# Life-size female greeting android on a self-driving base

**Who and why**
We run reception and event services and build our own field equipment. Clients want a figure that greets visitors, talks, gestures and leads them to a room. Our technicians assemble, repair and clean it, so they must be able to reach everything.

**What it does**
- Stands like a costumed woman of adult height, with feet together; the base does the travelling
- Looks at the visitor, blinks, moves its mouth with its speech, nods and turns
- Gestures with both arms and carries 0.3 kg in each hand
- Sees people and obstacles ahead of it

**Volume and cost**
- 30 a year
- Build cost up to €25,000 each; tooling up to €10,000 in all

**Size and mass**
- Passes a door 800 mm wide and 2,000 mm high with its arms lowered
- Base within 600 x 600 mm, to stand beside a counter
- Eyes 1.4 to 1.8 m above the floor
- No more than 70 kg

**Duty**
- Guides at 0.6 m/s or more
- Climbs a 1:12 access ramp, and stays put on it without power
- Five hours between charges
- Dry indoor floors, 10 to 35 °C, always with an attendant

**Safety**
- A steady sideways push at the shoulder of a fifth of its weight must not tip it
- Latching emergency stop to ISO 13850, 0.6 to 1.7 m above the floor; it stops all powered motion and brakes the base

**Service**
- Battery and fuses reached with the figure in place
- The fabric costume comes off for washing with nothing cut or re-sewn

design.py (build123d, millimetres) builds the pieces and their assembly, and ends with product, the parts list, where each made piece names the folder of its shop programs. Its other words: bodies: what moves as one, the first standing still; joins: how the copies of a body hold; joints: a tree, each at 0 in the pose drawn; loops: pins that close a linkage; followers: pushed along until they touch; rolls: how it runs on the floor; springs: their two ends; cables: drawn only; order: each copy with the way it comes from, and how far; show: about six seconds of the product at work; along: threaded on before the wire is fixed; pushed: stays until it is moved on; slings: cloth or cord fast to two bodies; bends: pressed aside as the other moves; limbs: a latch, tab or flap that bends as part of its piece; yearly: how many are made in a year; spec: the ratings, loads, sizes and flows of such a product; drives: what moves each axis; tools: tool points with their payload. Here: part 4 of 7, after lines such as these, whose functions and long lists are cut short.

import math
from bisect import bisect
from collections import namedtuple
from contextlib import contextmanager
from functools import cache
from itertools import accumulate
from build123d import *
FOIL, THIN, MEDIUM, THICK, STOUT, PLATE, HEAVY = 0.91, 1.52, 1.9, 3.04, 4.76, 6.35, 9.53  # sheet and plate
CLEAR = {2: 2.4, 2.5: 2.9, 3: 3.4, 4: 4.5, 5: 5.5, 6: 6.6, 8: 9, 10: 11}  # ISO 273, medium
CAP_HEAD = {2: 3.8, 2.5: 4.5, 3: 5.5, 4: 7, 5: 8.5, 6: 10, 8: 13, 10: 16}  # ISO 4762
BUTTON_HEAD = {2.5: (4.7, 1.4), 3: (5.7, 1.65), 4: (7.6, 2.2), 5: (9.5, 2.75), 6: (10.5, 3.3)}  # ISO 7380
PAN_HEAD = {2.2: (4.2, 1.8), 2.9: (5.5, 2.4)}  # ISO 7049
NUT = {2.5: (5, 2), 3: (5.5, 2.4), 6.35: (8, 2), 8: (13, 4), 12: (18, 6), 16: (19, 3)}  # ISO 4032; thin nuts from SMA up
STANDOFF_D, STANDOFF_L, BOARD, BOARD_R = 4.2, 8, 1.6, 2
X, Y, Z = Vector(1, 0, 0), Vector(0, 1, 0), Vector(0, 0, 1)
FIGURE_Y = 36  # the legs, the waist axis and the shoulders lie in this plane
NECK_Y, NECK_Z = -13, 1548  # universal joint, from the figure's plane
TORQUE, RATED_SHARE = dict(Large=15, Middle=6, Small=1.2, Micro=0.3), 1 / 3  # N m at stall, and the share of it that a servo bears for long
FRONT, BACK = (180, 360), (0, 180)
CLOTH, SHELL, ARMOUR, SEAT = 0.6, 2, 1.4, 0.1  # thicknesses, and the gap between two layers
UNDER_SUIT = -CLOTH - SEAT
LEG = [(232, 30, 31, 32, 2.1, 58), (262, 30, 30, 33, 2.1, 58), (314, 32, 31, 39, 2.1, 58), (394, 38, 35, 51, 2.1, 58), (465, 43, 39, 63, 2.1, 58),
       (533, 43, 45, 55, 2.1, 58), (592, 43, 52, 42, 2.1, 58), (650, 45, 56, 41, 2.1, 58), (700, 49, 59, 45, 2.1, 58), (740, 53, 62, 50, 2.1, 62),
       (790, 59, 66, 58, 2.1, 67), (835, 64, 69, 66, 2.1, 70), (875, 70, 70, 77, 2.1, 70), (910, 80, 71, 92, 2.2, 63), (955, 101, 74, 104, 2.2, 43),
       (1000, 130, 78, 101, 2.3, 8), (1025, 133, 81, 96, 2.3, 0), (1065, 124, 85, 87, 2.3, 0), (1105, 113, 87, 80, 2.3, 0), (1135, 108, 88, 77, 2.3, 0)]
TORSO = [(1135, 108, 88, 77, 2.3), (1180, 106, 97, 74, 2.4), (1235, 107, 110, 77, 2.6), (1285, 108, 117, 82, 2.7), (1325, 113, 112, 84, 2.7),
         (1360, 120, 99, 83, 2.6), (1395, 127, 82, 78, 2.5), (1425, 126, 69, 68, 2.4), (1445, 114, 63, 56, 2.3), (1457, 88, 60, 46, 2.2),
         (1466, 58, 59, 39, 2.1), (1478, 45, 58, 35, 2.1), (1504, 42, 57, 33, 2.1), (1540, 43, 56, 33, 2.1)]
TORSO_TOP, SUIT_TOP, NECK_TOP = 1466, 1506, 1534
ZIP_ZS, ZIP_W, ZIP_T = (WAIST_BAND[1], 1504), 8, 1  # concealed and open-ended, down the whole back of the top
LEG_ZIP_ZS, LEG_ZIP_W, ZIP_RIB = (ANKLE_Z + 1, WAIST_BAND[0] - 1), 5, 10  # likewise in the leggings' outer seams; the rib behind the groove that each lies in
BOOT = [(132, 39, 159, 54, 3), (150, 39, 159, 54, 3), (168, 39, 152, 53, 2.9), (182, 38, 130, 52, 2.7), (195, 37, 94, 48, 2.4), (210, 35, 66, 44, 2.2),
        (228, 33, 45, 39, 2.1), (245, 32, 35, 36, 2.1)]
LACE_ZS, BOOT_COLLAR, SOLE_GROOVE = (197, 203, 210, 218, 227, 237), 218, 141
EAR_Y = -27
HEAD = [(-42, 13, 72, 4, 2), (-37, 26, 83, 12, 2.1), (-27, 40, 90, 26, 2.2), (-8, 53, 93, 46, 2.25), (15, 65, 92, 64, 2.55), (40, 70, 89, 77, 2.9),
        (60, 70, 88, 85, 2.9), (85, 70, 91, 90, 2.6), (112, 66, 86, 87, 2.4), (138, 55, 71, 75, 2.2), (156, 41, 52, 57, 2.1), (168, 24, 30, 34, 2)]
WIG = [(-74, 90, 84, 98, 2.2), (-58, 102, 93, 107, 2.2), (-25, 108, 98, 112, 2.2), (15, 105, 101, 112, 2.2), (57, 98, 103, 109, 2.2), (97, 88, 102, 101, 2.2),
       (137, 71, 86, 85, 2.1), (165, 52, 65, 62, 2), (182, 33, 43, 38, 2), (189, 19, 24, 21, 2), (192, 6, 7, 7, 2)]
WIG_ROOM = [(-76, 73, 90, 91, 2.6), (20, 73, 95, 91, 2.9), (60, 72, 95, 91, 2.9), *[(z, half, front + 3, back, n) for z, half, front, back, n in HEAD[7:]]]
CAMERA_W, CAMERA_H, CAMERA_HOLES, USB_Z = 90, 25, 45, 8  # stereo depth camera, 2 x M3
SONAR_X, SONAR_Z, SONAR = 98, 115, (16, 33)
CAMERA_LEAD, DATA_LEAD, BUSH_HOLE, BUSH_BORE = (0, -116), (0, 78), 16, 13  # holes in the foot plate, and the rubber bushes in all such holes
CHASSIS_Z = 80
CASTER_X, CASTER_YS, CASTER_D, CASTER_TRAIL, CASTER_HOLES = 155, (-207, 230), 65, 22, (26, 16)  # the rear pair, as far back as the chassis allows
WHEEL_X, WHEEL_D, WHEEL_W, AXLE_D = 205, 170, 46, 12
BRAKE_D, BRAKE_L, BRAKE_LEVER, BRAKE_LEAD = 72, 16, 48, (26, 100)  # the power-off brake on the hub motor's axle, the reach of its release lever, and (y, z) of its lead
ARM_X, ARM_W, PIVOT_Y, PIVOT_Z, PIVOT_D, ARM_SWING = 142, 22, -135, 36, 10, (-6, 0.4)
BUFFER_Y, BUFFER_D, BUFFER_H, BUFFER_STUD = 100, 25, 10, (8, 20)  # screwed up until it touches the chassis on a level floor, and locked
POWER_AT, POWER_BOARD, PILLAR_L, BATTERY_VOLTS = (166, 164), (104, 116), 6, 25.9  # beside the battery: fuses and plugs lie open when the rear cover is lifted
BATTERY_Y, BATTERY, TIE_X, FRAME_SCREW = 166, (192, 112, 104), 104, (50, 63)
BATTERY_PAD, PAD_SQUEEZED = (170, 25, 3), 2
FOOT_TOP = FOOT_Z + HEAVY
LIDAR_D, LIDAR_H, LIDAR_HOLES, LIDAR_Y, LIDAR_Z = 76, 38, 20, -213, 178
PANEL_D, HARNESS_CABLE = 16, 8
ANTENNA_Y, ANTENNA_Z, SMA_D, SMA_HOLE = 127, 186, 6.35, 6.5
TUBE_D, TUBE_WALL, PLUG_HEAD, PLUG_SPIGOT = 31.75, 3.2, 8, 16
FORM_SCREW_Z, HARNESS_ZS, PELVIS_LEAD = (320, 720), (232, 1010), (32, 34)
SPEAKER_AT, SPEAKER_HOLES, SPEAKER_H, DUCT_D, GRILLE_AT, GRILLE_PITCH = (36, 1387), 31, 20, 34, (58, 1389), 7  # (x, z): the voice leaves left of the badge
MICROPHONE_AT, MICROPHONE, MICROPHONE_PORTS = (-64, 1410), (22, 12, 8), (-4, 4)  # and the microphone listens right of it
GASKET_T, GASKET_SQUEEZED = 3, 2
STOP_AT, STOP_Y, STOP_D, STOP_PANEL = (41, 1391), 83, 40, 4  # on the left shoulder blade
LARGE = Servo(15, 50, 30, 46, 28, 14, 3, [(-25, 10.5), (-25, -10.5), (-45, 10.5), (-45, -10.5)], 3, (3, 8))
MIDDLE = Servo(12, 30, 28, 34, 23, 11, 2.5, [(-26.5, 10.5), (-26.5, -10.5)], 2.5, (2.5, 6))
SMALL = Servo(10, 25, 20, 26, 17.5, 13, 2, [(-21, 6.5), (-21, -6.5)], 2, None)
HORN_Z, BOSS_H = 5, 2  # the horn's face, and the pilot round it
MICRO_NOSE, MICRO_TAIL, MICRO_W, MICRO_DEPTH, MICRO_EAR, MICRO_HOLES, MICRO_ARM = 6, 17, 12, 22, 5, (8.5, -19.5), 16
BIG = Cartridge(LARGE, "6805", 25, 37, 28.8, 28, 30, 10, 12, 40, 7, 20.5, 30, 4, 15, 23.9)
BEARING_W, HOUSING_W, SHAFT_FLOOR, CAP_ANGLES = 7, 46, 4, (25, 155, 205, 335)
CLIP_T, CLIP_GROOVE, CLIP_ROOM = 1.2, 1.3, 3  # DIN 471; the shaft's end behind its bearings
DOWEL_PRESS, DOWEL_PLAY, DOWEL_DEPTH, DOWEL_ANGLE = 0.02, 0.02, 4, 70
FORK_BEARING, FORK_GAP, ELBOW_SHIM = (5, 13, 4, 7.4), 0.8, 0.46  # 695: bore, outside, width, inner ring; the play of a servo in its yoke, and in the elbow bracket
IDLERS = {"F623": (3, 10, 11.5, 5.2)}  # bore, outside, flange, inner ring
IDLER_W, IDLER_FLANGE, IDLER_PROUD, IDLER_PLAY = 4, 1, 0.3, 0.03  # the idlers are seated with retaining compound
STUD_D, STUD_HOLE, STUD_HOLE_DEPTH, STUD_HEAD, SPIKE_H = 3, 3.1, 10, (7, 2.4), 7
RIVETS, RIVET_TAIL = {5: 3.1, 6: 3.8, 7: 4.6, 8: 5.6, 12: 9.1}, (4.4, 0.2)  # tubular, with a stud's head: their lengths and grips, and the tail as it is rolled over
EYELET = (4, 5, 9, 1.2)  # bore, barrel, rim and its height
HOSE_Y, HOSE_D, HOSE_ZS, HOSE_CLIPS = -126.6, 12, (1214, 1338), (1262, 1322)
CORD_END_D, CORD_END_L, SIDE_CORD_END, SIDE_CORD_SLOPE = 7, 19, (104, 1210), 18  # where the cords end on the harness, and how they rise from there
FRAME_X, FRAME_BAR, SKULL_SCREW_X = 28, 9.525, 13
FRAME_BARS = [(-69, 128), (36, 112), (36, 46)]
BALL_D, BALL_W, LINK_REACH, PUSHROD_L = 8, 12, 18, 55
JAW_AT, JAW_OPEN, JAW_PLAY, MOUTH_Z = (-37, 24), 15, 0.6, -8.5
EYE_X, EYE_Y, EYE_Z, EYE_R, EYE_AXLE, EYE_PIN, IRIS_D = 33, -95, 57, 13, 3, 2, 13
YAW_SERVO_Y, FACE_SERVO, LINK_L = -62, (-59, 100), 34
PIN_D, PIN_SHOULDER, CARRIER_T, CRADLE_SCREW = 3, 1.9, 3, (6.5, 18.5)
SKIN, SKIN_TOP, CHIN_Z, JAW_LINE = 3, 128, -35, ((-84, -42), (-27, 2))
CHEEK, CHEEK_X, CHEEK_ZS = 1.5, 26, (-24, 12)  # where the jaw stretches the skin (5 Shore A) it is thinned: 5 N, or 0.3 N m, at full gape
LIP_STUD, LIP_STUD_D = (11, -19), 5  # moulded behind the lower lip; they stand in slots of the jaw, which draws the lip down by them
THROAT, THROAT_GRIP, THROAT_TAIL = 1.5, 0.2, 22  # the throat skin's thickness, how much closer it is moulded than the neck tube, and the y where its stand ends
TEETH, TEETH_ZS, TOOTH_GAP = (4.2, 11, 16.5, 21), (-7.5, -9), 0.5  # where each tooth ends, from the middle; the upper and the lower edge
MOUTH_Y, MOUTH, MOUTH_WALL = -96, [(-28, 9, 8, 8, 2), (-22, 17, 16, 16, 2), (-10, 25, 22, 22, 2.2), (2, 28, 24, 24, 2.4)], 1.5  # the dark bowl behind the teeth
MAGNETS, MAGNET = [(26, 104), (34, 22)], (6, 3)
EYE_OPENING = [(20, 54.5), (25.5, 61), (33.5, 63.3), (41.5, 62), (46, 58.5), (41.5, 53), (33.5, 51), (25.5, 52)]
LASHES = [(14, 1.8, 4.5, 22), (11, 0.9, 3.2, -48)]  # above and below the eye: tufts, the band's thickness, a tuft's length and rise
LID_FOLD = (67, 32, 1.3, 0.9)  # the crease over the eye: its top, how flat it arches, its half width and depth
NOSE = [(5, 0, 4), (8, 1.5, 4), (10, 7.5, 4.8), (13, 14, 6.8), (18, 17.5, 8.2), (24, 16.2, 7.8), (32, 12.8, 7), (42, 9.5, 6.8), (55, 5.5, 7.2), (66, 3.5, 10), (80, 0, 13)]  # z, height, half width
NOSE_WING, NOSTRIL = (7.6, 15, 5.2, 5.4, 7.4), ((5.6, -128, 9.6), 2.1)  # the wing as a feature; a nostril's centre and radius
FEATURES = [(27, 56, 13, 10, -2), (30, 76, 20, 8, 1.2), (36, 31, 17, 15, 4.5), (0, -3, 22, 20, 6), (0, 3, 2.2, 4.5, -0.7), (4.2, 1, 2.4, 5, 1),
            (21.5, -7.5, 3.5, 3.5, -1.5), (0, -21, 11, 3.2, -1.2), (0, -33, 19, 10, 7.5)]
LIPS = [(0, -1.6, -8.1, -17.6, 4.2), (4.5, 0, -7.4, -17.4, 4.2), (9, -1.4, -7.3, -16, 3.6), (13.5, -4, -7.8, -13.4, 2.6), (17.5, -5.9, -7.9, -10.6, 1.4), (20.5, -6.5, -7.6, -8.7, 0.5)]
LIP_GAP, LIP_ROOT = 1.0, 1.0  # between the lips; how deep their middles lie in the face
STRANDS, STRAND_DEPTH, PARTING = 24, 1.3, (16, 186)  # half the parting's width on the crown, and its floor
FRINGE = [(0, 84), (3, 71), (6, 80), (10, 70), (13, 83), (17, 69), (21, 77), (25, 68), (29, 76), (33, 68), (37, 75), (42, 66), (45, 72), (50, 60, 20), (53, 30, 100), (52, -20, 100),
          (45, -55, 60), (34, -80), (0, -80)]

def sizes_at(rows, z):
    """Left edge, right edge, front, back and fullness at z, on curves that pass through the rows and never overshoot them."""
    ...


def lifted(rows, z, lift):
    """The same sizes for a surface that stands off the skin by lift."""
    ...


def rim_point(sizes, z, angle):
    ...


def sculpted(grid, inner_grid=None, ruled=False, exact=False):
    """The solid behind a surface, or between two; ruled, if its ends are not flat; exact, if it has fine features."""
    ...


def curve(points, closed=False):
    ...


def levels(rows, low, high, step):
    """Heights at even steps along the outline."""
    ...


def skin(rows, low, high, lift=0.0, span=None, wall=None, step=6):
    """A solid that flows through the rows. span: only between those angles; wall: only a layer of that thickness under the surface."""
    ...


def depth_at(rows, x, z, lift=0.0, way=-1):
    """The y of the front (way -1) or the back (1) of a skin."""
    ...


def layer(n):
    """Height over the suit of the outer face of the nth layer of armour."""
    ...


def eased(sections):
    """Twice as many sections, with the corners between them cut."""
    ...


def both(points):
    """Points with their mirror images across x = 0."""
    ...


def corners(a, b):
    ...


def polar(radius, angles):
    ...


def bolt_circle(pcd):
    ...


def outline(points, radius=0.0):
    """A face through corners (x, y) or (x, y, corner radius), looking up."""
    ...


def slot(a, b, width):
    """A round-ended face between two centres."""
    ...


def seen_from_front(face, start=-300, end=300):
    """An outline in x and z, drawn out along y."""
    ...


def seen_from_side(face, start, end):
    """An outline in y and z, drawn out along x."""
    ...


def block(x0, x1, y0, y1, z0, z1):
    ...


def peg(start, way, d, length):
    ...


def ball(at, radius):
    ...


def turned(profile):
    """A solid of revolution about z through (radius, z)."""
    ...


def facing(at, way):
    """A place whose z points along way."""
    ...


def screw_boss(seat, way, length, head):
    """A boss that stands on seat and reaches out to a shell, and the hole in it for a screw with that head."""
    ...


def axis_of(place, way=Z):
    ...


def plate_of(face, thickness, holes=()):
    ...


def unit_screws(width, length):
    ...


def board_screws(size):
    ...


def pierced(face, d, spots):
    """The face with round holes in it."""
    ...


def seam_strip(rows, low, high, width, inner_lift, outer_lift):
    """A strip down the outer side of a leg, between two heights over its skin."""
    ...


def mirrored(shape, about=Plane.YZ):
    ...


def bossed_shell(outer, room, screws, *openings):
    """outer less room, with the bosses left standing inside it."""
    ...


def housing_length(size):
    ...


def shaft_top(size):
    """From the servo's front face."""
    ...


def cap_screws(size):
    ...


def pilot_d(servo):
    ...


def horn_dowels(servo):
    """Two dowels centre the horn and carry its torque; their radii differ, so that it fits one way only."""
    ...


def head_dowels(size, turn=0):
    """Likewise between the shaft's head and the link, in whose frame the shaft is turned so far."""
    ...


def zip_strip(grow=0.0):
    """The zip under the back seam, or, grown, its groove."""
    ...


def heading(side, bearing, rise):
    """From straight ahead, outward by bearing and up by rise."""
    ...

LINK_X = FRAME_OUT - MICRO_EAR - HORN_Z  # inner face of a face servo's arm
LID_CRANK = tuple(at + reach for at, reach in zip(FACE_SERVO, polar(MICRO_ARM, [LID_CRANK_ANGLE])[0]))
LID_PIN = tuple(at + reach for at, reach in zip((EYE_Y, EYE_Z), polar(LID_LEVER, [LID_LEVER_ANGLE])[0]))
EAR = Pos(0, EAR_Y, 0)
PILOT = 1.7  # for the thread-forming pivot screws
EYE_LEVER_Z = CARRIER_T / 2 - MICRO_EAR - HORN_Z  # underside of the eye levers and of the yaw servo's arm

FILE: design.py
@cache
def make_eyeball():
    with BuildPart() as eye:
        add(ball((0, 0, 0), EYE_R))
        extrude(Plane.XY.offset(EYE_LEVER_Z) * slot((0, 4), (0, MICRO_ARM), 5.6), 5, dir=Z)
        with BuildSketch(Plane.XY) as gap:
            add(outline([(0, -3), *polar(22, (28, 90, 152))]))
            Circle(3)
        extrude(amount=CARRIER_T / 2 + 0.2, both=True, mode=Mode.SUBTRACT)
        add([peg((0, 0, -10), Z, EYE_PIN + SEAT, 25), peg((0, -6, 0), -Y, IRIS_D, 10), peg((0, MICRO_ARM, EYE_LEVER_Z), Z, PILOT, 6)], mode=Mode.SUBTRACT)
        add(peg((3, -7, 4), Y, 2, 22), mode=Mode.SUBTRACT)  # for the camera's lead
    return eye.part


def eye_link_face():
    tail = YAW_SERVO_Y - EYE_Y
    with BuildSketch() as link:
        add([slot((-EYE_X, 1), (EYE_X, 1), 4.4), slot((0, 3), (0, tail), 6.4)])  # the bar is set back, to pass the eyeballs at full yaw
        with Locations((-EYE_X, 0), (EYE_X, 0)):
            Circle(3.2)
    return pierced(link.face(), PIN_D + 0.2, [(-EYE_X, 0), (EYE_X, 0), (0, tail)])


def link_face(length):
    return pierced(slot((0, 0), (length, 0), 6.4), PIN_D + 0.2, [(0, 0), (length, 0)])


def eye_pitch_link_face():
    return link_face(LINK_L)


def eyelid_link_face():
    return link_face(math.dist(LID_CRANK, LID_PIN))


@cache
def make_eye_link():
    return plate_of(eye_link_face(), THIN)


@cache
def make_eye_pitch_link():
    return plate_of(eye_pitch_link_face(), THIN)


@cache
def make_eyelid_link():
    return plate_of(eyelid_link_face(), THIN)


@cache
def make_eyelids():
    """Both upper lids, their hubs on the axle, the bridge and the lever; from the axle's middle."""
    pin, lever_x = (LID_PIN[0] - EYE_Y, LID_PIN[1] - EYE_Z), PIN_SHOULDER - LINK_X
    sector = outline([(0, 0), *polar(25, (114, 135, 156))])  # ends ahead of the lever, so that a key reaches its pivot
    with BuildPart() as lids:
        for side in (-1, 1):
            shell = ball((side * EYE_X, 0, 0), EYE_R + 1.5).cut(ball((side * EYE_X, 0, 0), EYE_R + 0.4))
            add(shell.intersect(seen_from_side(sector, side * 10, side * (EYE_X + 12))))
            add(peg((side * 7.6, 0, 0), X * side, 7, EYE_X - EYE_R - 8.1))
            add(seen_from_side(slot((0, 0), (-2, 10), 4), side * 7.6, side * 11.6))
        add(peg((-11, -2, 10), X, 3.6, 22))
        add(seen_from_side(slot((0, 0), pin, 6), lever_x, lever_x + 5))
        add([peg((-21, 0, 0), X, EYE_AXLE + 0.2, 42), peg((lever_x, *pin), X, PILOT, 6)], mode=Mode.SUBTRACT)
    return lids.part


JAW_X = FRAME_X + HORN_Z  # inner faces of the branches


def lip_studs():
    return [peg((x, EAR_Y + depth_at(HEAD, x, z, -SKIN) + 5, z), -Y, LIP_STUD_D, 15) for x, z in both([LIP_STUD])]


def teeth(low, high, lift):
    """An arch of that height and depth under the skin, with grooves between the teeth."""
    gaps = [block(x - TOOTH_GAP / 2, x + TOOTH_GAP / 2, -150, 0, low - 1, high + 1) for x, in both([(0,), *zip(TEETH[:-1])])]
    arch = skin(HEAD, low, high, lift, (230, 310), SHELL + 1, step=3).intersect(block(-TEETH[-1], TEETH[-1], -150, 0, low - 1, high + 1))[0]
    behind = skin(HEAD, low - 2, high + 2, lift - TOOTH_GAP, FRONT, step=3)
    return EAR * arch.cut(*(gap.cut(behind).solids().sort_by(Axis.Y)[0] for gap in gaps))


@cache
def make_mouth_lining():
    """A bowl with a palate, which hangs on a stem under the eye bracket and shuts off the view into the head."""
    low, top = MOUTH[0][0], MOUTH[-1][0]
    with BuildPart() as lining:
        add(Pos(0, MOUTH_Y) * skin(MOUTH, low, top, 0, BACK, step=3))
        add(Pos(0, MOUTH_Y) * skin(MOUTH, low + MOUTH_WALL, top - MOUTH_WALL, -MOUTH_WALL, (-10, 190), step=3), mode=Mode.SUBTRACT)
        extrude(Pos(0, MOUTH_Y, top) * outline(both([(MOUTH[-1][1] - 1, 1), (MOUTH[-1][1] - 1, -9.5, 4), (12, -16.5, 10)])), MOUTH_WALL, dir=-Z)
        add(seen_from_side(outline([(-86, top - 1), (-77, top - 1), (-66, 25), (-66, 28), (-80, 28), (-80, 25)]), -6, 6))
    return lining.part


@cache
def make_jaw():
    y, z = JAW_AT
    branch = outline([(y + 6, z - 7), (y - 7, z + 6), (-70, -2), (-120, -12), (-120, -26), (-66, -13)])
    with BuildPart() as jaw:
        add(EAR * skin(HEAD, -31, MOUTH_Z - 2.5, -SKIN - JAW_PLAY, (218, 322), 3, step=3))
        add(teeth(MOUTH_Z - 5, TEETH_ZS[1], -SKIN - JAW_PLAY - 1.5))
        for side in (-1, 1):
            add(seen_from_side(branch, side * JAW_X, side * (JAW_X + 4)).intersect(EAR * skin(HEAD, CHIN_Z, 40, -SKIN - 2 * JAW_PLAY, FRONT)))
            add(peg((side * JAW_X, y, z), X * side, 20, 4))
        add(peg((JAW_X, y, z), -X, 6, JAW_X - FRAME_X - IDLER_W + IDLER_FLANGE - IDLER_PROUD))  # bears on the idler's inner ring
        add(peg((JAW_X + 5, y, z), -X, CLEAR[3] - 0.2, 10), mode=Mode.SUBTRACT)
        add([seen_from_front(slot((u, v), (u, v - 3), LIP_STUD_D + 2 * JAW_PLAY), -130, -90) for u, v in both([LIP_STUD])], mode=Mode.SUBTRACT)
        add([peg((-JAW_X + 1, y + dy, z + dz), -X, CLEAR[SMALL.screw], 8) for dy, dz in bolt_circle(SMALL.pcd)], mode=Mode.SUBTRACT)
    return jaw.part


# ---------------------------------------------------------------- skull and face
def magnet_places():
    """Where a magnet in the skin meets one in the skull; z points forward."""
    return [facing((x, EAR_Y + depth_at(HEAD, x, z, -SKIN) + 5, z), -Y) for x, z in both(MAGNETS)]


def skull_screws(way):
    y, z = FRAME_BARS[way > 0]
    return [facing((x, y + way * FRAME_BAR / 2, z), Y * way) for x in (-SKULL_SCREW_X, SKULL_SCREW_X)]


def skull_half(way, lift, low, extra=()):
    span, top = (FRONT if way < 0 else BACK), HEAD[-1][0] + lift
    screws = [screw_boss(place.position, Y * way, 40, BUTTON_HEAD[3][0]) for place in skull_screws(way)]
    return bossed_shell(EAR * skin(HEAD, low, top, lift, span), EAR * skin(HEAD, low - 1, top - SHELL, lift - SHELL, span), [*screws, *extra])


@cache
def make_face_plate():
    d, h = MAGNET
    cups = [(place * peg((0, 0, -h - 1.5), Z, d + 8, 25), place * turned([(0, -h), (d / 2 + 0.05, -h), (d / 2 + 0.05, 0), (d / 2 + 2.2, 0), (d / 2 + 2.2, 25), (0, 25)]))
            for place in magnet_places()]
    with BuildPart() as plate:
        add(skull_half(-1, -SKIN - SEAT, 0, cups))
        add(teeth(TEETH_ZS[0], 0.4, -SKIN - JAW_PLAY))
        add([seen_from_front(slot((side * 26, 60), (side * 35, 60), 36), -130, EYE_Y + 14) for side in (-1, 1)], mode=Mode.SUBTRACT)
    return plate.part


@cache
def make_skull_cap():
    with BuildPart() as cap:
        add(skull_half(1, 0, 0))
        split(bisect_by=Plane((0, EAR_Y, -6), z_dir=(0, -0.42, 1)))  # clear of the neck when the head tips back
    return cap.part


def face_point(z, angle):
    """The head's front with nose, brows, cheeks and chin on it, drawn forward over the eyes."""
    x, y, _ = rim_point(lifted(HEAD, z, 0), z, angle)
    return Vector(x, face_depth(x, y, z), z)


def face_depth(x, y, z):
    def swell(at_x, at_z, wide, high, h, bluntness=1.0):
        return sum(h * math.exp(-(((x - side * at_x) / wide) ** 2 + ((z - at_z) / high) ** 2) ** bluntness) for side in ({-1, 1} if at_x else {1}))

    _, height, wide, _, _ = sizes_at([(*row, 0, 0) for row in NOSE], min(max(z, NOSE[0][0]), NOSE[-1][0]))
    nose = (abs(height * math.exp(-abs(x / wide) ** 2.4)) ** 3 + swell(*NOSE_WING, 1.6) ** 3) ** (1 / 3)
    y += EAR_Y - (nose + sum(swell(*feature) for feature in FEATURES)) * min(-y / 70, 1) ** 2
    across, (top, arch, half, deep) = abs(x) - EYE_X, LID_FOLD
    from_eye = math.hypot(across, z - EYE_Z)
    over_eye = EYE_Y - EYE_R - 4 + from_eye ** 2 / 36 + (from_eye / 17) ** 6
    fold = deep * math.exp(-((z - top + across ** 2 / arch) / half) ** 2 - (across / EYE_R) ** 4)
    return y - 1.5 * math.log1p(math.exp((y - over_eye) / 1.5)) + fold


def across_mouth():
    return sorted(both(LIPS))


def lip(upper):
    """Oval sections from corner to corner, half sunk in the face."""
    def section(x, top, parting, bottom, out):
        edge = top if upper else bottom
        middle = parting + (edge - parting) * 0.42
        ring = [(middle + abs(edge - middle) * s, LIP_ROOT - (out + LIP_ROOT) * c) for c, s in polar(1, range(180, 540, 30))]
        return Wire([curve([Vector(x, face_depth(x, depth_at(HEAD, x, z), z) + y, z) for z, y in ring], closed=True)])

    return Solid.make_loft([section(*row) for row in eased(across_mouth())])


@cache
def face_body():
    angles = [270 + 90 * (0.42 * t + 0.58 * t ** 5) for t in (k / 36 for k in range(-36, 37))]
    heights = [*range(HEAD[0][0], 6, 2), *range(6, 22), *range(22, 60, 2), *range(60, 70), 70, 72, 75, *range(80, SKIN_TOP + 1, 8)]
    nostrils = [ball(at, NOSTRIL[1]) for at in both(NOSTRIL[:1])]
    return sculpted([[face_point(z, angle) for angle in angles] for z in heights], exact=True).fuse(lip(True), lip(False)).cut(*nostrils)


def eye_opening(side):
    with BuildSketch() as opening:
        with BuildLine():
            Spline([(side * x, z) for x, z in EYE_OPENING[:5]])
            Spline([(side * x, z) for x, z in EYE_OPENING[4:] + EYE_OPENING[:1]])
        make_face()
    return opening.face()


def mouth_opening():
    with BuildSketch() as mouth:
        with BuildLine():
            above, below = (Spline([(x * 1.04, parting + way * LIP_GAP * (0.3 + out / 15)) for x, _, parting, _, out in across_mouth()]) for way in (1, -1))
            Line(above @ 0, below @ 0)
            Line(above @ 1, below @ 1)
        make_face()
    return mouth.face()


def face_room():
    """What the mould's core fills: the skull's room, the hollows of the cheeks, the eyes, the mouth and the throat."""
    d, h = MAGNET
    (chin_y, chin_z), (ear_y, ear_z) = JAW_LINE
    pads = [place * turned([(d / 2 + 0.05, 0), (d / 2 + 2, 0), (d / 2 + 2, 15), (0, 15), (0, h), (d / 2 + 0.05, h)]) for place in magnet_places()]
    cheeks = (EAR * skin(HEAD, *CHEEK_ZS, -CHEEK, (165, 375))).cut(block(-CHEEK_X, CHEEK_X, -150, 50, -50, 50))
    return [(EAR * skin(HEAD, CHIN_Z, SKIN_TOP + 1, -SKIN, (170, 370))).cut(*pads, *lip_studs()), *cheeks.solids(),
            seen_from_side(outline([(chin_y, chin_z + 2), (chin_y, chin_z - 6), (ear_y + 5, chin_z - 6), (ear_y + 5, ear_z + 4)]), -80, 80),
            *(ball((side * EYE_X, EYE_Y, EYE_Z), EYE_R + 2) for side in (-1, 1)),
            *(seen_from_front(face, -150, EYE_Y - 2) for face in (eye_opening(-1), eye_opening(1), mouth_opening()))]


@cache
def make_face_skin():
    with BuildPart() as face:
        add(face_body())
        for room in face_room():
            add(room, mode=Mode.SUBTRACT)
    return face.part


def throat_line(drop=0.0):
    """Seen from the side, lowered by drop: from the chin along the face's cut edge up to the face plate, and down behind the ears to the neck tube's rim."""
    (chin_y, chin_z), (ear_y, ear_z), rim = *JAW_LINE, NECK_TOP - NECK_Z
    slope = (ear_z + 2 - chin_z) / (ear_y + 5 - chin_y)
    corners = (chin_y, chin_z + 2), (chin_y - (chin_z + 2) / slope, 0), (EAR_Y, 0), (THROAT_TAIL, rim), (80, rim)
    return [(y, z - drop * math.hypot(1, slope) - SEAT / 2) for y, z in corners]


def above_throat(drop=0.0):
    line = throat_line(drop)
    return seen_from_side(outline([*line, (80, 30), (-110, 30), (-110, line[0][1])]), -90, 90)


def round_neck(lift, beyond=0):
    """The neck tube's outside, from the suit's edge up."""
    return Pos(0, -NECK_Y, -NECK_Z) * skin(TORSO, SUIT_TOP + SEAT - beyond, NECK_Z + 10 + beyond, UNDER_SUIT + lift)


def throat_body():
    """The solid within the throat skin's outside."""
    floor = (EAR * skin(HEAD, HEAD[0][0], 10, 0, FRONT, step=3)).intersect(above_throat(THROAT))[0].split(Plane((0, JAW_LINE[0][0] + SEAT / 2, 0), z_dir=Y))
    return floor.fuse(round_neck(THROAT - THROAT_GRIP))


def throat_room():
    return above_throat().fuse(round_neck(-THROAT_GRIP, 1))


@cache
def make_throat_skin():
    """A cuff that grips the neck tube, and a floor that closes the face from below. The tube's rim lies near the neck's pivot, so that the floor
    stretches by no more than a third at full nod or turn, and a half at full tilt"""
    with BuildPart() as throat:
        add(throat_body())
        add(throat_room(), mode=Mode.SUBTRACT)
    return throat.part


# ================================================================ bought parts
def solid_of(*solids, less=()):
    with BuildPart() as part:
        add(solids)
        if less:
            add(less, mode=Mode.SUBTRACT)
    return part.part


def hexagon(across, low, high):
    return Solid.extrude(Pos(0, 0, low) * outline(polar(across / math.sqrt(3), range(0, 360, 60))), Z * (high - low))


def slab(width, length, radius, low, high, x=0.0):
    return Solid.extrude(Pos(x, 0, low) * outline(corners(width / 2, length / 2), radius), Z * (high - low))


def pill(length, width, low, high):
    reach = (length - width) / 2
    return Solid.extrude(Pos(0, 0, low) * slot((-reach, 0), (reach, 0), width), Z * (high - low))


def ring(bore, outside, low, high):
    return turned([(bore / 2, low), (outside / 2, low), (outside / 2, high), (bore / 2, high)])


def domed(d, height, shank, length):
    """A round head on z = 0, and its shank below."""
    with BuildPart() as part:
        with BuildSketch(Plane.XZ):
            with BuildLine():
                crown = RadiusArc((d / 2, height / 7), (d / 5, height), -0.62 * d)
                Polyline(crown @ 1, (0, height), (0, -length), (shank / 2, -length), (shank / 2, 0), (d / 2, 0), crown @ 0)
            make_face()
        revolve(axis=Axis.Z)
    return part.part


@cache
def make_cap_screw(m, length):
    r = CAP_HEAD[m] / 2
    return solid_of(turned([(0, -length), (m / 2, -length), (m / 2, 0), (r, 0), (r, 0.9 * m), (r - 0.1 * m, m), (0, m)]), less=[hexagon(0.8 * m, m / 2, m + 1)])


@cache
def make_button_screw(m, length):
    d, height = BUTTON_HEAD[m]
    return solid_of(domed(d, height, m, length), less=[hexagon(0.6 * m, height / 3, height + 1)])


@cache
def make_tapping_screw(m, length):
    d, height = PAN_HEAD[m]
    return solid_of(domed(d, height, m, length), less=[slab(m, 0.6, 0, height / 2, 5), slab(0.6, m, 0, height / 2, 5)])


@cache
def make_set_screw():
    return solid_of(peg((0, 0, 0), -Z, 6, 8), less=[hexagon(3, -4, 1)])


@cache
def make_nut(m):
    across, height = NUT[m]
    return solid_of(hexagon(across, 0, height), less=[peg((0, 0, -1), Z, m, height + 2)])


@cache
def make_shoulder_screw(d, shoulder, m, thread, head, height):
    return solid_of(turned([(0, -shoulder - thread), (m / 2, -shoulder - thread), (m / 2, -shoulder), (d / 2, -shoulder), (d / 2, 0), (head / 2, 0), (head / 2, height), (0, height)]),
                    less=[hexagon(d / 2, height / 3, height + 1)])


@cache
def make_pin(d, length):
    return solid_of(peg((0, 0, 0), Z, d, length))


@cache
def make_circlip(groove):
    r = groove / 2
    lugs = [(r + 2.2, y, 0) for y in (-3, 3)]
    return solid_of(ring(groove, groove + 4.6, 0, CLIP_T), *(peg(at, Z, 4, CLIP_T) for at in lugs), less=[block(0, 2 * r, -1, 1, -1, 2), *(peg(at, Z, 2, CLIP_T) for at in lugs)])


@cache
def make_pushrod():
    return solid_of(peg((0, 0, 0), -Z, 3, PUSHROD_L))


@cache
def make_standoff():
    return solid_of(ring(3, STANDOFF_D, 0, STANDOFF_L))


@cache
def make_stud(length):
    return domed(*STUD_HEAD, STUD_D, length)


@cache
def make_rivet(grip):
    """As set."""
    across, t = RIVET_TAIL
    return solid_of(domed(*STUD_HEAD, STUD_D, grip), ring(STUD_D - 2 * t, across, -grip - t, -grip))


@cache
def make_eyelet():
    """As set."""
    (bore, barrel, rim, height), t = EYELET, RIVET_TAIL[1]
    tail = [(barrel / 2, 0), (barrel / 2, -layer(1) - SEAT), (barrel / 2 + 0.7, -layer(1) - SEAT), (barrel / 2 + 0.7, -layer(1) - SEAT - t), (bore / 2, -layer(1) - SEAT - t)]
    return solid_of(turned([(bore / 2, height, 1), (rim / 2, height, 1), (rim / 2, 0), *tail]))


@cache
def make_spike():
    return solid_of(turned([(0, 0), (STUD_HEAD[0] / 2, 0), (STUD_HEAD[0] / 2, 1), (1, SPIKE_H, 0.8), (0, SPIKE_H)]))


@cache
def make_pivot_bush():
    return solid_of(ring(PIVOT_D + 0.05, PIVOT_D + 2, -ARM_W, 0), ring(PIVOT_D + 0.05, 16, 0, 2))


@cache
def make_inner_ring(bore, ring_d, width):
    return solid_of(ring(bore, ring_d, 0, width))


@cache
def make_outer_ring(ring_d, outside, width):
    inner, shield = ring_d / 2 + 0.1, (ring_d + 2 * outside) / 6
    return solid_of(turned([(inner, 0.3), (shield, 0.3), (shield, 0), (outside / 2, 0), (outside / 2, width), (shield, width), (shield, width - 0.3), (inner, width - 0.3)]))


@cache
def make_idler_inner(size):
    bore, _, _, ring_d = IDLERS[size]
    return solid_of(ring(bore, ring_d, -IDLER_FLANGE - IDLER_PROUD, IDLER_W - IDLER_FLANGE + IDLER_PROUD))


@cache
def make_idler_outer(size):
    """Its flange lies under z = 0."""
    _, outside, flange, ring_d = IDLERS[size]
    return solid_of(ring(ring_d + 0.2, flange, -IDLER_FLANGE, 0), ring(ring_d + 0.2, outside, 0, IDLER_W - IDLER_FLANGE))


@cache
def make_link_ball():
    return solid_of(Solid.make_sphere(BALL_D / 2), peg((0, 0, -BALL_W / 2), Z, 4.4, BALL_W), less=[peg((0, 0, -BALL_W), Z, 3, 2 * BALL_W)])


@cache
def make_link_socket():
    return solid_of(peg((0, 0, -1.5), Z, 11.5, 3), Solid.make_cone(1.4, 2.8, 5, Plane((4.5, 0, 0), z_dir=X)), peg((9.5, 0, 0), X, 5.6, LINK_REACH - 9.5),
                    less=[Solid.make_sphere(BALL_D / 2 + 0.05), peg((LINK_REACH, 0, 0), -X, 3, 8.5)])


# ---------------------------------------------------------------- servos
SERVOS = {"Large": LARGE, "Middle": MIDDLE, "Small": SMALL}

IDLER_BOSS = HORN_Z - FORK_GAP


def bus_socket(servo, side):
    return Vector(-servo.tail / 2, side * servo.width / 2, -servo.depth / 2)


@cache
def make_servo(size):
    servo = SERVOS[size]
    case = [slab(servo.nose + servo.tail, servo.width, 3, -servo.depth, 0, (servo.nose - servo.tail) / 2), peg((0, 0, 0), Z, pilot_d(servo), BOSS_H)]
    holes = [peg((0, 0, 0.4), Z, servo.horn + 0.4, 5), peg((0, 0, 1), -Z, 8.1, 7), *(peg((x, y, 1), -Z, CLEAR[servo.bolt], 60) for x, y in servo.holes),
             *(Pos(bus_socket(servo, side)) * block(-4, 4, -2, 2, -5, 5) for side in (-1, 1))]
    if servo is not SMALL:
        case.append(peg((0, 0, -servo.depth), -Z, FORK_BEARING[3], IDLER_BOSS))
        holes.append(peg((0, 0, -servo.depth - IDLER_BOSS), Z, 5, 9))
    return solid_of(*case, less=holes)


@cache
def make_horn(size):
    servo = SERVOS[size]
    holes = [*(peg((x, y, 0), Z, servo.screw, 6) for x, y in bolt_circle(servo.pcd)), *(peg((x, y, 0), Z, servo.dowel[0] + DOWEL_PLAY, 6) for x, y in horn_dowels(servo))]
    return solid_of(peg((0, 0, 0.5), Z, servo.horn, HORN_Z - 0.5), peg((0, 0, 1), -Z, 8, 6.9), less=holes)


@cache
def make_micro_servo():
    middle = (MICRO_NOSE - MICRO_TAIL) / 2
    return solid_of(slab(MICRO_NOSE + MICRO_TAIL, MICRO_W, 0.5, -MICRO_DEPTH, 0, middle), slab(32.5, MICRO_W - 1, 1, -MICRO_EAR - 1.5, -MICRO_EAR, middle),
                    less=[peg((0, 0, 1), -Z, 4.9, 5), *(peg((u, 0, 0), -Z, 2.3, 8) for u in MICRO_HOLES)])


@cache
def make_micro_arm():
    arm = Solid.extrude(Pos(0, 0, HORN_Z - 3) * slot((0, 0), (MICRO_ARM, 0), 5), Z * 3)
    return solid_of(peg((0, 0, -3.9), Z, 4.8, 5), peg((0, 0, 0.1), Z, 7, HORN_Z - 0.1), arm, less=[peg((MICRO_ARM, 0, 0), Z, PILOT, 6)])


# ---------------------------------------------------------------- wheels: z runs outward along the axle from the wheel's middle
AXLE_SHOULDER = ARM_X + ARM_W - WHEEL_X
AXLE_END = AXLE_SHOULDER - ARM_W - 8


@cache
def make_hub_motor_stator():
    """With the brake's housing. Its lever, which is reached under the skirt, frees the wheel for pushing and springs back"""
    axle = turned([(0, AXLE_END), (AXLE_D / 2, AXLE_END), (AXLE_D / 2, AXLE_SHOULDER), (10, AXLE_SHOULDER), (10, -14), (50, -14), (50, 14), (7.5, 14), (7.5, 20), (0, 20)])
    low = AXLE_SHOULDER + 1
    brake = turned([(0, low), (BRAKE_D / 2, low, 2), (BRAKE_D / 2, low + BRAKE_L), (0, low + BRAKE_L)])
    lever = Solid.extrude(Pos(0, 0, low + 2) * slot((0, 0), (-BRAKE_LEVER, 0), 8), Z * 3)
    return solid_of(axle, brake, lever, less=[block(AXLE_D / 2 - 1, 9, -7, 7, AXLE_SHOULDER - 17, AXLE_SHOULDER - 5)])  # the flat for the set screw


@cache
def make_buffer():
    """The rubber stands on z = 0, with its stud below."""
    m, length = BUFFER_STUD
    return solid_of(turned([(0, -length), (m / 2, -length), (m / 2, 0), (BUFFER_D / 2, 0), (BUFFER_D / 2, BUFFER_H, 1), (0, BUFFER_H)]))


@cache
def make_hub_motor_rotor():
    half = WHEEL_W / 2
    return solid_of(turned([(10.05, -half), (22, -half), (26, 3 - half), (62, 3 - half), (62, half - 3), (56, half - 3), (52, half - 1), (20, half),
                            (18, half + 3), (9, half + 3), (8, half), (0, half), (0, 20.2), (7.55, 20.2), (7.55, 15), (51, 15), (51, -15), (10.05, -15)]))


@cache
def make_tyre():
    half, r = WHEEL_W / 2, WHEEL_D / 2
    sipes = [Rot(Z=15 * k + 7.5 * (side > 0) + 3.75) * Pos(r, 0, side * 13) * Rot(X=side * 25) * block(-3, 3, -1, 1, -7, 7) for k in range(24) for side in (-1, 1)]
    return solid_of(turned([(62, 3 - half), (68, -half), (r, -half, 12), (r, half, 12), (68, half), (62, half - 3)]), less=sipes)


# A caster is measured from the middle of its plate's top; its wheel lies toward -y.
CASTER_AXLE = Vector(0, -CASTER_TRAIL, CASTER_D / 2 - CHASSIS_Z)


@cache
def make_caster_plate():
    kingpin = turned([(0, -2), (19, -2), (19, -6), (6, -6), (6, -11.2), (9, -11.2), (9, -13), (0, -13)])
    return solid_of(slab(68, 48, 6, -2.5, 0), kingpin, less=[peg((x, y, 1), -Z, CLEAR[6], 5) for x, y in corners(*CASTER_HOLES)])


@cache
def make_caster_fork():
    _, y, z = CASTER_AXLE
    cheek = outline([(-14, -9), (14, -9), (12, -26, 14), (y + 5, z - 11, 8), (y - 12, z - 4, 8)])
    return solid_of(ring(12.1, 38, -11.1, -6.1), *(seen_from_side(cheek, side * 16, side * 18.5) for side in (-1, 1)), block(-18.5, 18.5, -14, 14, -11.1, -9),
                    less=[peg((0, 0, 0), -Z, 12.1, 20), peg((-20, y, z), X, 8, 40)])


@cache
def make_caster_axle():
    return solid_of(peg((0, 0, -23.5), Z, 8, 47), hexagon(12, 18.5, 22.5), hexagon(12, -22.5, -18.5), *(Solid.make_cone(15, 7, 2.4, Plane((0, 0, side * 13.5), z_dir=Z * side)) for side in (-1, 1)))


@cache
def make_caster_wheel():
    r = CASTER_D / 2
    return solid_of(turned([(4.05, -13.3), (16, -13.3), (19, -12), (r, -13, 9), (r, 13, 9), (19, 12), (16, 13.3), (4.05, 13.3)]))


# ---------------------------------------------------------------- electric units: each stands on z = 0
@cache
def make_battery():
    return solid_of(slab(*BATTERY[:2], 6, 0, BATTERY[2]), block(-20, 20, -BATTERY[1] / 2 - 5, 0, 8, 20))


@cache
def make_battery_pad():
    return solid_of(slab(*BATTERY_PAD[:2], 0, 0, BATTERY_PAD[2]))


@cache
def make_board_pillar():
    return solid_of(hexagon(5, 0, PILLAR_L), peg((0, 0, 0), -Z, 3, 6), less=[peg((0, 0, PILLAR_L), -Z, 3, PILLAR_L - 0.7)])


@cache
def make_cable_bush(length):
    """Its flange lies on z = 0; the rubber is a little larger than its hole."""
    return solid_of(ring(BUSH_BORE, BUSH_HOLE + 4, 0, 1.5), ring(BUSH_BORE, BUSH_HOLE + 0.3, -length, 0))


@cache
def make_unit(width, length, height):
    """A finned metal case with four M3 threads underneath."""
    fins = [block(x - 2, x + 2, -length, length, height - 5, height + 1) for x in range(12 - width // 2, width // 2 - 8, 8)]
    sockets = [block(x - 7, x + 7, side * (length / 2 - 4), side * length, 8, 16) for x in (-20, 0, 20) for side in (-1, 1)]
    return solid_of(slab(width, length, 3, 0, height), less=[*fins, *sockets, *(peg((x, y, 0), Z, 3, 8) for x, y in unit_screws(width, length))])


@cache
def make_speaker():
    return solid_of(slab(2 * SPEAKER_HOLES + 9, 14, 3, 0, 2), slab(52, 40, 6, 0, SPEAKER_H),
                    less=[Solid.make_cone(DUCT_D / 2, 6, 4, Plane((0, 0, SPEAKER_H), z_dir=-Z)), *(peg((x, 0, -1), Z, CLEAR[3], 5) for x in (-SPEAKER_HOLES, SPEAKER_HOLES))])


@cache
def make_speaker_gasket():
    return solid_of(ring(DUCT_D, DUCT_D + 6, 0, GASKET_T))


@cache
def make_microphone():
    """Its ports lie in z = 0."""
    return solid_of(slab(*MICROPHONE[:2], 2, 0, MICROPHONE[2]), less=[peg((x, 0, -1), Z, 2, 2) for x in MICROPHONE_PORTS])


@cache
def make_microphone_gasket():
    """Carries the microphone, softly, and shuts its ports off from the inside of the chest."""
    return solid_of(slab(*MICROPHONE[:2], 2, 0, GASKET_T), less=[peg((x, 0, -1), Z, 3, 5) for x in MICROPHONE_PORTS])


@cache
def make_lidar():
    r = LIDAR_D / 2
    return solid_of(turned([(0, 0), (r + 2, 0), (r + 2, 8, 1), (r, 11, 1), (r - 5, 12), (r - 5, LIDAR_H - 2, 2), (r - 12, LIDAR_H), (0, LIDAR_H)]),
                    less=[peg((x, y, 0), Z, 3, 7) for x, y in corners(LIDAR_HOLES, LIDAR_HOLES)])


def usb_tongue():
    """USB-C, at the camera's end."""
    return block(CAMERA_W / 2 - 6.5, CAMERA_W / 2, -4.15, 4.15, USB_Z - 1.25, USB_Z + 1.25)


@cache
def make_depth_camera():
    ribs = [block(x - 1, x + 1, CAMERA_H / 2 - 1.5, CAMERA_H, -1, 7) for x in range(-32, 33, 4)]
    return solid_of(pill(CAMERA_W, CAMERA_H, 0, CAMERA_H), less=[pill(CAMERA_W - 3, CAMERA_H - 3, CAMERA_H - 1.5, 30), usb_tongue(), *ribs, *(peg((x / 2, 0, 0), Z, 3, 5) for x in (-CAMERA_HOLES, CAMERA_HOLES))])


@cache
def make_camera_glass():
    return solid_of(pill(CAMERA_W - 3, CAMERA_H - 3, CAMERA_H - 1.5, CAMERA_H), less=[peg((x, 0, CAMERA_H - 0.3), Z, d, 1) for x, d in ((-32, 7), (-17, 8), (12, 6), (32, 8))])


@cache
def make_camera_plug():
    """An angled USB-C plug at the camera's end, with the head of its locking screw."""
    return solid_of(Pos(CAMERA_W / 2, 0, USB_Z) * Rot(Y=90) * slab(8, 13, 2, 0, 11), peg((CAMERA_W / 2 + 6, -5, USB_Z), -Y, 6.5, 13), usb_tongue(),
                    peg((CAMERA_W / 2 + 10, 3.5, USB_Z), X, 5, 4))


@cache
def make_sonar():
    return solid_of(pill(SONAR[1] + 4, SONAR[0] + 4, 0, 24), less=[*(peg((x, 0, 0), Z, 3, 6) for x in (-8, 8)), *(peg((x, 0, 23.6), Z, 12, 1) for x in (-8, 8))])


def panel_part(above, depth, bore=0):
    """An M16 barrel that goes through the cover, and above it the profile that shows."""
    return solid_of(turned([(bore / 2, -depth), (PANEL_D / 2, -depth), (PANEL_D / 2, 0), *above, (bore / 2, above[-1][1])]))


@cache
def make_power_button():
    return panel_part([(9.5, 0), (9.5, 4), (6, 4), (6, 15), (5, 16)], 24)


@cache
def make_stop_button():
    return panel_part([(10, 0), (10, 7), (6, 7), (6, 13), (STOP_D / 2, 13), (STOP_D / 2, 18), (12, 21)], 28)


@cache
def make_main_switch():
    return panel_part([(9.5, 0), (9, 2), (6, 2), (6, 3)], 26)


@cache
def make_charge_socket():
    return panel_part([(9.5, 0), (9.5, 2), (7.5, 2), (7.5, 7), (6, 7), (6, 1)], 16)


@cache
def make_harness_socket():
    return panel_part([(10.5, 0), (10.5, 2), (PANEL_D / 2, 2), (PANEL_D / 2, 8)], 12)


@cache
def make_harness_plug():
    """Its coupling nut screws onto the socket."""
    return solid_of(turned([(PANEL_D / 2, 2.5), (9.5, 2.5), (9.5, 11), (7.5, 11), (7.5, 24), (5.5, 32), (HARNESS_CABLE / 2, 32), (HARNESS_CABLE / 2, 26), (0, 26), (0, 8), (PANEL_D / 2, 8)]))


@cache
def make_antenna():
    """Its z points out of the wall, and its whip along x."""
    whip = Solid.make_cone(5, 3, 88, Plane((-4, 0, 29), z_dir=X))
    return solid_of(turned([(0, -9), (SMA_D / 2, -9), (SMA_D / 2, 0), (4.5, 0), (4.5, 5), (5, 5), (5, 20), (4.2, 20), (4.2, 29), (0, 29)]), whip)


@cache
def make_blanking_plug():
    return domed(11, 2.5, SMA_HOLE + 0.3, 5)


@cache
def make_eye_camera():
    """The iris is its lens; from the eyeball's middle."""
    return solid_of(ball((0, 0, 0), EYE_R).intersect(peg((0, -6, 0), -Y, IRIS_D - 0.1, 10))[0])


# ---------------------------------------------------------------- costume
@cache
def make_hose():
    """Corrugated conduit."""
    r, length = HOSE_D / 2, HOSE_ZS[1] - HOSE_ZS[0]
    ridges = [point for z in range(0, length, 4) for point in ((r, z), (r, z + 2), (r - 0.9, z + 2.5), (r - 0.9, z + 3.5))]
    return solid_of(turned([(r - 2, 0), *ridges, (r - 0.9, length), (r - 2, length)]))


@cache
def make_zip():
    return solid_of(zip_strip())


@cache
def make_leg_zip():
    return solid_of(seam_strip(LEG, *LEG_ZIP_ZS, LEG_ZIP_W, UNDER_SUIT - ZIP_T - SEAT, UNDER_SUIT - SEAT))


@cache
def make_cord_end():
    r = CORD_END_D / 2
    return solid_of(turned([(0, 0), (r, 0), (r, 13), (2.8, 14), (2.8, CORD_END_L), (0, CORD_END_L)]))


@cache
def make_boot():
    """A laced ankle boot with toe cap, quarters and collar, its sole bored for the post."""
    (low, *_), (welt, *_), (top, *_) = BOOT[0], BOOT[1], BOOT[-1]
    toe = seen_from_side(outline([(-170, welt - 2), (-84, welt - 2), (-104, 200), (-170, 200)]), -50, 50)
    piping = seen_from_side(outline([(-87, welt - 2), (-83.5, welt - 2), (-103.5, 200), (-107, 200)]), -50, 50)
    quarters = seen_from_side(outline([(-62, welt - 2), (60, welt - 2), (60, BOOT_COLLAR - 1.5), (-28, BOOT_COLLAR - 1.5), (-44, 196, 30)]), -50, 50)
    eyelets = [[Vector(side * 11, depth_at(BOOT, 11, z) + 0.3, z) for side in (-1, 1)] for z in LACE_ZS]
    laces = [peg(a, b - a, 3.2, (b - a).length) for a, b in eyelets]
    with BuildPart() as boot:
        add(skin(BOOT, welt - 1, top))
        add(skin(BOOT, welt - 1.5, 196, 0.9).intersect(toe))
        add(skin(BOOT, welt - 1.8, 197, 2.2).intersect(piping))
        add(skin(BOOT, welt - 1.5, BOOT_COLLAR, 0.9).intersect(quarters))
        add(skin(BOOT, BOOT_COLLAR, top - 1, 0.9).intersect(block(-50, 50, -24, 60, welt, top)))
        add([skin(BOOT, FOOT_TOP, SOLE_GROOVE, 1.8), skin(BOOT, SOLE_GROOVE - 1, SOLE_GROOVE + 2.5, 0.6), skin(BOOT, SOLE_GROOVE + 1.5, welt, 1.8)])
        add([*laces, *(Solid.make_sphere(3, Plane(at, z_dir=X)) for pair in eyelets for at in pair)])
        add([peg((0, 0, low - 2), Z, TUBE_D + 0.5, 40), peg((0, 0, welt + 12), Z, 52, 100), peg((0, 0, HARNESS_ZS[0]), Y, BUSH_HOLE + 5, 60)], mode=Mode.SUBTRACT)
    return boot.part


@cache
def make_left_eyelashes():
    """A band round the left eye's opening, with tufts that fan out from its upper and its lower edge."""
    opening, front = eye_opening(1), EYE_Y - EYE_R - 5
    with BuildPart() as lashes:
        with BuildSketch(mode=Mode.PRIVATE) as clear:
            add(Pos(0, -LASHES[0][1]) * opening)
            add(Pos(0, LASHES[1][1]) * opening, mode=Mode.INTERSECT)
        add(seen_from_front(opening, front, EYE_Y - 8))
        add(seen_from_front(clear.face()), mode=Mode.SUBTRACT)
        for edge, (count, band, length, rise) in zip(opening.edges().sort_by(lambda edge: -(edge @ 0.5).Y), LASHES):
            for x, z, _ in (edge @ ((k + 1.5) / (count + 2)) for k in range(count)):
                root = Plane((x, front + 0.6, z - math.copysign(band / 2, rise)), z_dir=heading(1, 2 * (x - EYE_X) + 10, rise))
                add(Solid.make_cone(band * 0.45, 0.15, length, root))
        add(ball((EYE_X, EYE_Y, EYE_Z), EYE_R + 2), mode=Mode.SUBTRACT)
    return lashes.part


@cache
def make_right_eyelashes():
    return mirrored(make_left_eyelashes())


@cache
def make_wig():
    """A bob with a fringe and a centre parting; its locks are ripples round the head."""
    def lock(z, angle):
        depth = STRAND_DEPTH * min((WIG[-1][0] - z) / 50, 1)
        return depth * (math.sin(math.radians(STRANDS * angle)) + 0.6 * math.sin(math.radians(0.375 * STRANDS * angle + z / 2)))

    angles = [90 + 90 / STRANDS * k for k in range(4 * STRANDS)]
    rims = [Wire([curve([rim_point(lifted(WIG, z, lock(z, a)), z, a) for a in angles], closed=True)]) for z in levels(WIG, WIG[0][0], WIG[-1][0], 20)]
    with BuildPart() as wig:
        add(EAR * Solid.make_loft(rims))
        add(EAR * skin(WIG_ROOM, WIG_ROOM[0][0], WIG_ROOM[-1][0] + 0.1, 0.3), mode=Mode.SUBTRACT)
        add(seen_from_front(outline(both(FRINGE)), -160, EAR_Y - 10), mode=Mode.SUBTRACT)
        add(Solid.make_loft([Wire.make_polygon([(0, EAR_Y + y, PARTING[1] - drop), *((side * 2 * PARTING[0], EAR_Y + y, PARTING[1] - drop + 14) for side in (1, -1))])
                             for y, drop in ((50, 6), (0, 0), (-35, 5), (-70, 22))], ruled=True), mode=Mode.SUBTRACT)
    return wig.part


# ================================================================ where each copy sits, and the order of assembly
PLACES, BODIES, JOINS, ORDER, FASTENERS = {}, {"base": []}, [], [], {}
JOINTS, LOOPS, DRIVES, SLINGS, BENDS, BENCHES = [], [], [], [], [], [[]]
HERE, FIGURE = Location(), Pos(0, FIGURE_Y, 0)
FLIP = Rot(X=180)


def frame(origin, x, z):
    return Location(Plane(origin, x_dir=x, z_dir=z))


def numbers(vector):
    return [round(value, 4) + 0.0 for value in vector]


def copy_of(name, place, body):
    PLACES.setdefault(name, []).append(place)
    BODIES.setdefault(body, []).append(f"{name}-{len(PLACES[name])}")
    return BODIES[body][-1]


def step(copies, way, travel):
    BENCHES[-1].append({"put": copies, "from": numbers(way), "travel": travel} if BENCHES[-1] else {"put": copies})


def put(name, place, body, way=Z, travel=120, **joins):
    """One copy comes from way, which is given in its own frame; joins name what it is pressed into, glued to and so on."""
    copy = copy_of(name, place, body)
    step([copy], axis_of(place, way), travel)
    JOINS.extend([copy, other, how] for how, others in joins.items() for other in ([others] if isinstance(others, str) else others))
    return copy


def by_way_of(place, *moves):
    """The piece just put takes these straight moves, from its place outward."""
    BENCHES[-1][-1] = {"put": BENCHES[-1][-1]["put"], "path": [numbers(axis_of(place, move)) for move in moves]}


def put_all(name, places, body, way=Z, travel=60, **joins):
    """Copies that come the same way share a step."""
    steps, copies = {}, [copy_of(name, place, body) for place in places]
    for copy, place in zip(copies, places):
        steps.setdefault(tuple(numbers(axis_of(place, way))), []).append(copy)
    for direction, together in steps.items():
        step(together, direction, travel)
    JOINS.extend([copy, other, how] for how, other in joins.items() for copy in copies)
    return copies


def put_unit(parts, place, way=Z, travel=120):
    """The parts (name, body) of one bought unit go in together."""
    copies = [copy_of(name, place * (own[0] if own else HERE), body) for name, body, *own in parts]
    step(copies, axis_of(place, way), travel)
    return copies


def screws(kind, m, length, place, spots, z, body, turn=HERE):
    """Screws whose heads bear at that z of place."""
    # Threads in metal get medium threadlocker, which the joins leave out
    name = f"{kind} screw {'M' * (kind != 'Tapping')}{m}x{length}"
    FASTENERS[name] = f"{dict(Cap='ISO4762 M', Button='ISO7380 M', Tapping='TAPPING ')[kind]}{m}x{length}"
    return put_all(name, [place * Pos(x, y, z) * turn for x, y in spots], body, travel=length + 4)


def screws_at(kind, m, length, places, z, body):
    return [screws(kind, m, length, place, [(0, 0)], z, body)[0] for place in places]


@contextmanager
def bench(name, way=None, travel=150):
    """What is built aside, and then brought in from way; without a way it is a garment, which is opened to go on."""
    BENCHES.append([])
    yield
    ORDER.append({"group": name, "steps": BENCHES.pop()})
    if way is None:
        BENCHES[-1].append({"put": [f"@{name}"], "in_place": "opened"})
    else:
        step([f"@{name}"], way, travel)


def hinge(name, on, moves, place, axis, limits=None, **more):
    JOINTS.append({"name": name, "type": "hinge", "on": on, "moves": moves, "at": numbers(place.position), "axis": numbers(axis_of(place, axis)),
                   **({"range": list(limits)} if limits else {}), **more})


def drive(joint, by, peak, speed, **more):
    DRIVES.append({"joint": joint, "by": by, "rated": round(peak * RATED_SHARE, 2), "peak": peak, "speed": speed, "brake": False, **more})


def loop(first, second, place, axis=None):
    LOOPS.append({"between": [first, second], "at": numbers(place.position), **({"axis": numbers(axis_of(place, axis))} if axis else {"type": "ball"})})


def put_servo(size, place, fixed, moving, way=-Z, horn=HERE):
    return put_unit([(f"{size} servo", fixed), (f"{size} servo horn", moving, horn)], place, way)


def put_bearing(size, place, fixed, moving, way=-Z, travel=60):
    return put_unit([(f"Bearing {size} outer ring", fixed), (f"Bearing {size} inner ring", moving)], place, way, travel)


def put_board(name, size, plate, place, body):
    """place: on the plate's far face, under the board's middle."""
    put_all("Standoff", [place * Pos(x, y) for x, y in board_screws(size)], body, -Z, 15, press=plate)
    put(name, place * Pos(0, 0, STANDOFF_L), body)
    screws("Button", 3, 6, place, board_screws(size), STANDOFF_L + BOARD, body)


def put_studs(places, layers, body, *plates):
    for stud in put_all(("Flat stud", "Short stud", "Long stud")[layers], places, body, travel=8):
        JOINS.extend([stud, plate, "glue"] for plate in plates)


def put_rivets(length, places, body, *plates):
    for rivet in put_all(f"Rivet {STUD_D}x{length}", places, body, travel=8):
        JOINS.extend([rivet, plate, "stake"] for plate in plates)


def put_stretched(name, place, body, way, seams, taped=()):
    """A panel of the suit that spans joints: it lies over that body, and is sewn or taped to what lies on each side of them."""
    ends = dict.fromkeys(next(owner for owner, copies in BODIES.items() if other in copies) for other in (*seams, *taped))
    SLINGS.append([put(name, place, body, way, sew=seams, glue=taped), *ends])
    return SLINGS[-1][0]


def put_dowels(servo, place, spots, z, body, way, into):
    """Their lower ends lie at that z of place."""
    return put_all("Dowel {}x{}".format(*servo.dowel), [place * Pos(x, y, z) for x, y in spots], body, way, 12, press=into)


def put_cartridge(size, name, place, fixed, moving, clocked=0, plate=None):
    """Shaft and bearings go into the housing, and the servo behind it: its horn is tightened first, then its case. plate: the name and place of what stands in for the cap."""
    word, servo_size, servo = ("Large", "Large", LARGE) if size is BIG else ("Small", "Middle", MIDDLE)
    turning, floor, top, cap = place * Rot(Z=clocked), HORN_Z + CLIP_ROOM, housing_length(size), PLATE if plate else MEDIUM
    put(f"{word} housing", place, fixed)
    with bench(f"{name} shaft", axis_of(place), 60):
        spindle = put(f"{word} shaft", turning * Pos(0, 0, HORN_Z), moving)
        put(*(plate or (f"{word} bearing cap", place * Pos(0, 0, top))), fixed, -Z, 60)
        upper = put_bearing(size.bearing, place * Pos(0, 0, top - BEARING_W), fixed, moving)
        put(f"{word} shaft sleeve", place * Pos(0, 0, floor + BEARING_W), moving, -Z, 40)
        put(f"{word} bearing spacer", place * Pos(0, 0, floor + BEARING_W), fixed, -Z, 40)
        lower = put_bearing(size.bearing, place * Pos(0, 0, floor), fixed, moving)
        JOINS.extend([rings[1], spindle, "press"] for rings in (upper, lower))
        put(f"Circlip {size.bore}", turning * Pos(0, 0, floor - CLIP_T), moving, -Z, 10, snap=spindle)
        put_dowels(servo, turning, horn_dowels(servo), HORN_Z - servo.dowel[1] / 2, moving, -Z, spindle)
        put_dowels(servo, turning, head_dowels(size), shaft_top(size) - DOWEL_DEPTH, moving, Z, spindle)
    screws("Button", size.screw, 14 if plate else 2 * size.screw + 2, place, cap_screws(size), top + cap, fixed)
    motor = put_servo(servo_size, place, fixed, moving, horn=Rot(Z=clocked))
    screws("Cap", servo.screw, 8, turning, bolt_circle(servo.pcd), HORN_Z + SHAFT_FLOOR, moving)
    screws("Cap", servo.bolt, 55 if size is BIG else 40, place, servo.holes, -servo.depth, fixed, FLIP)
    return motor
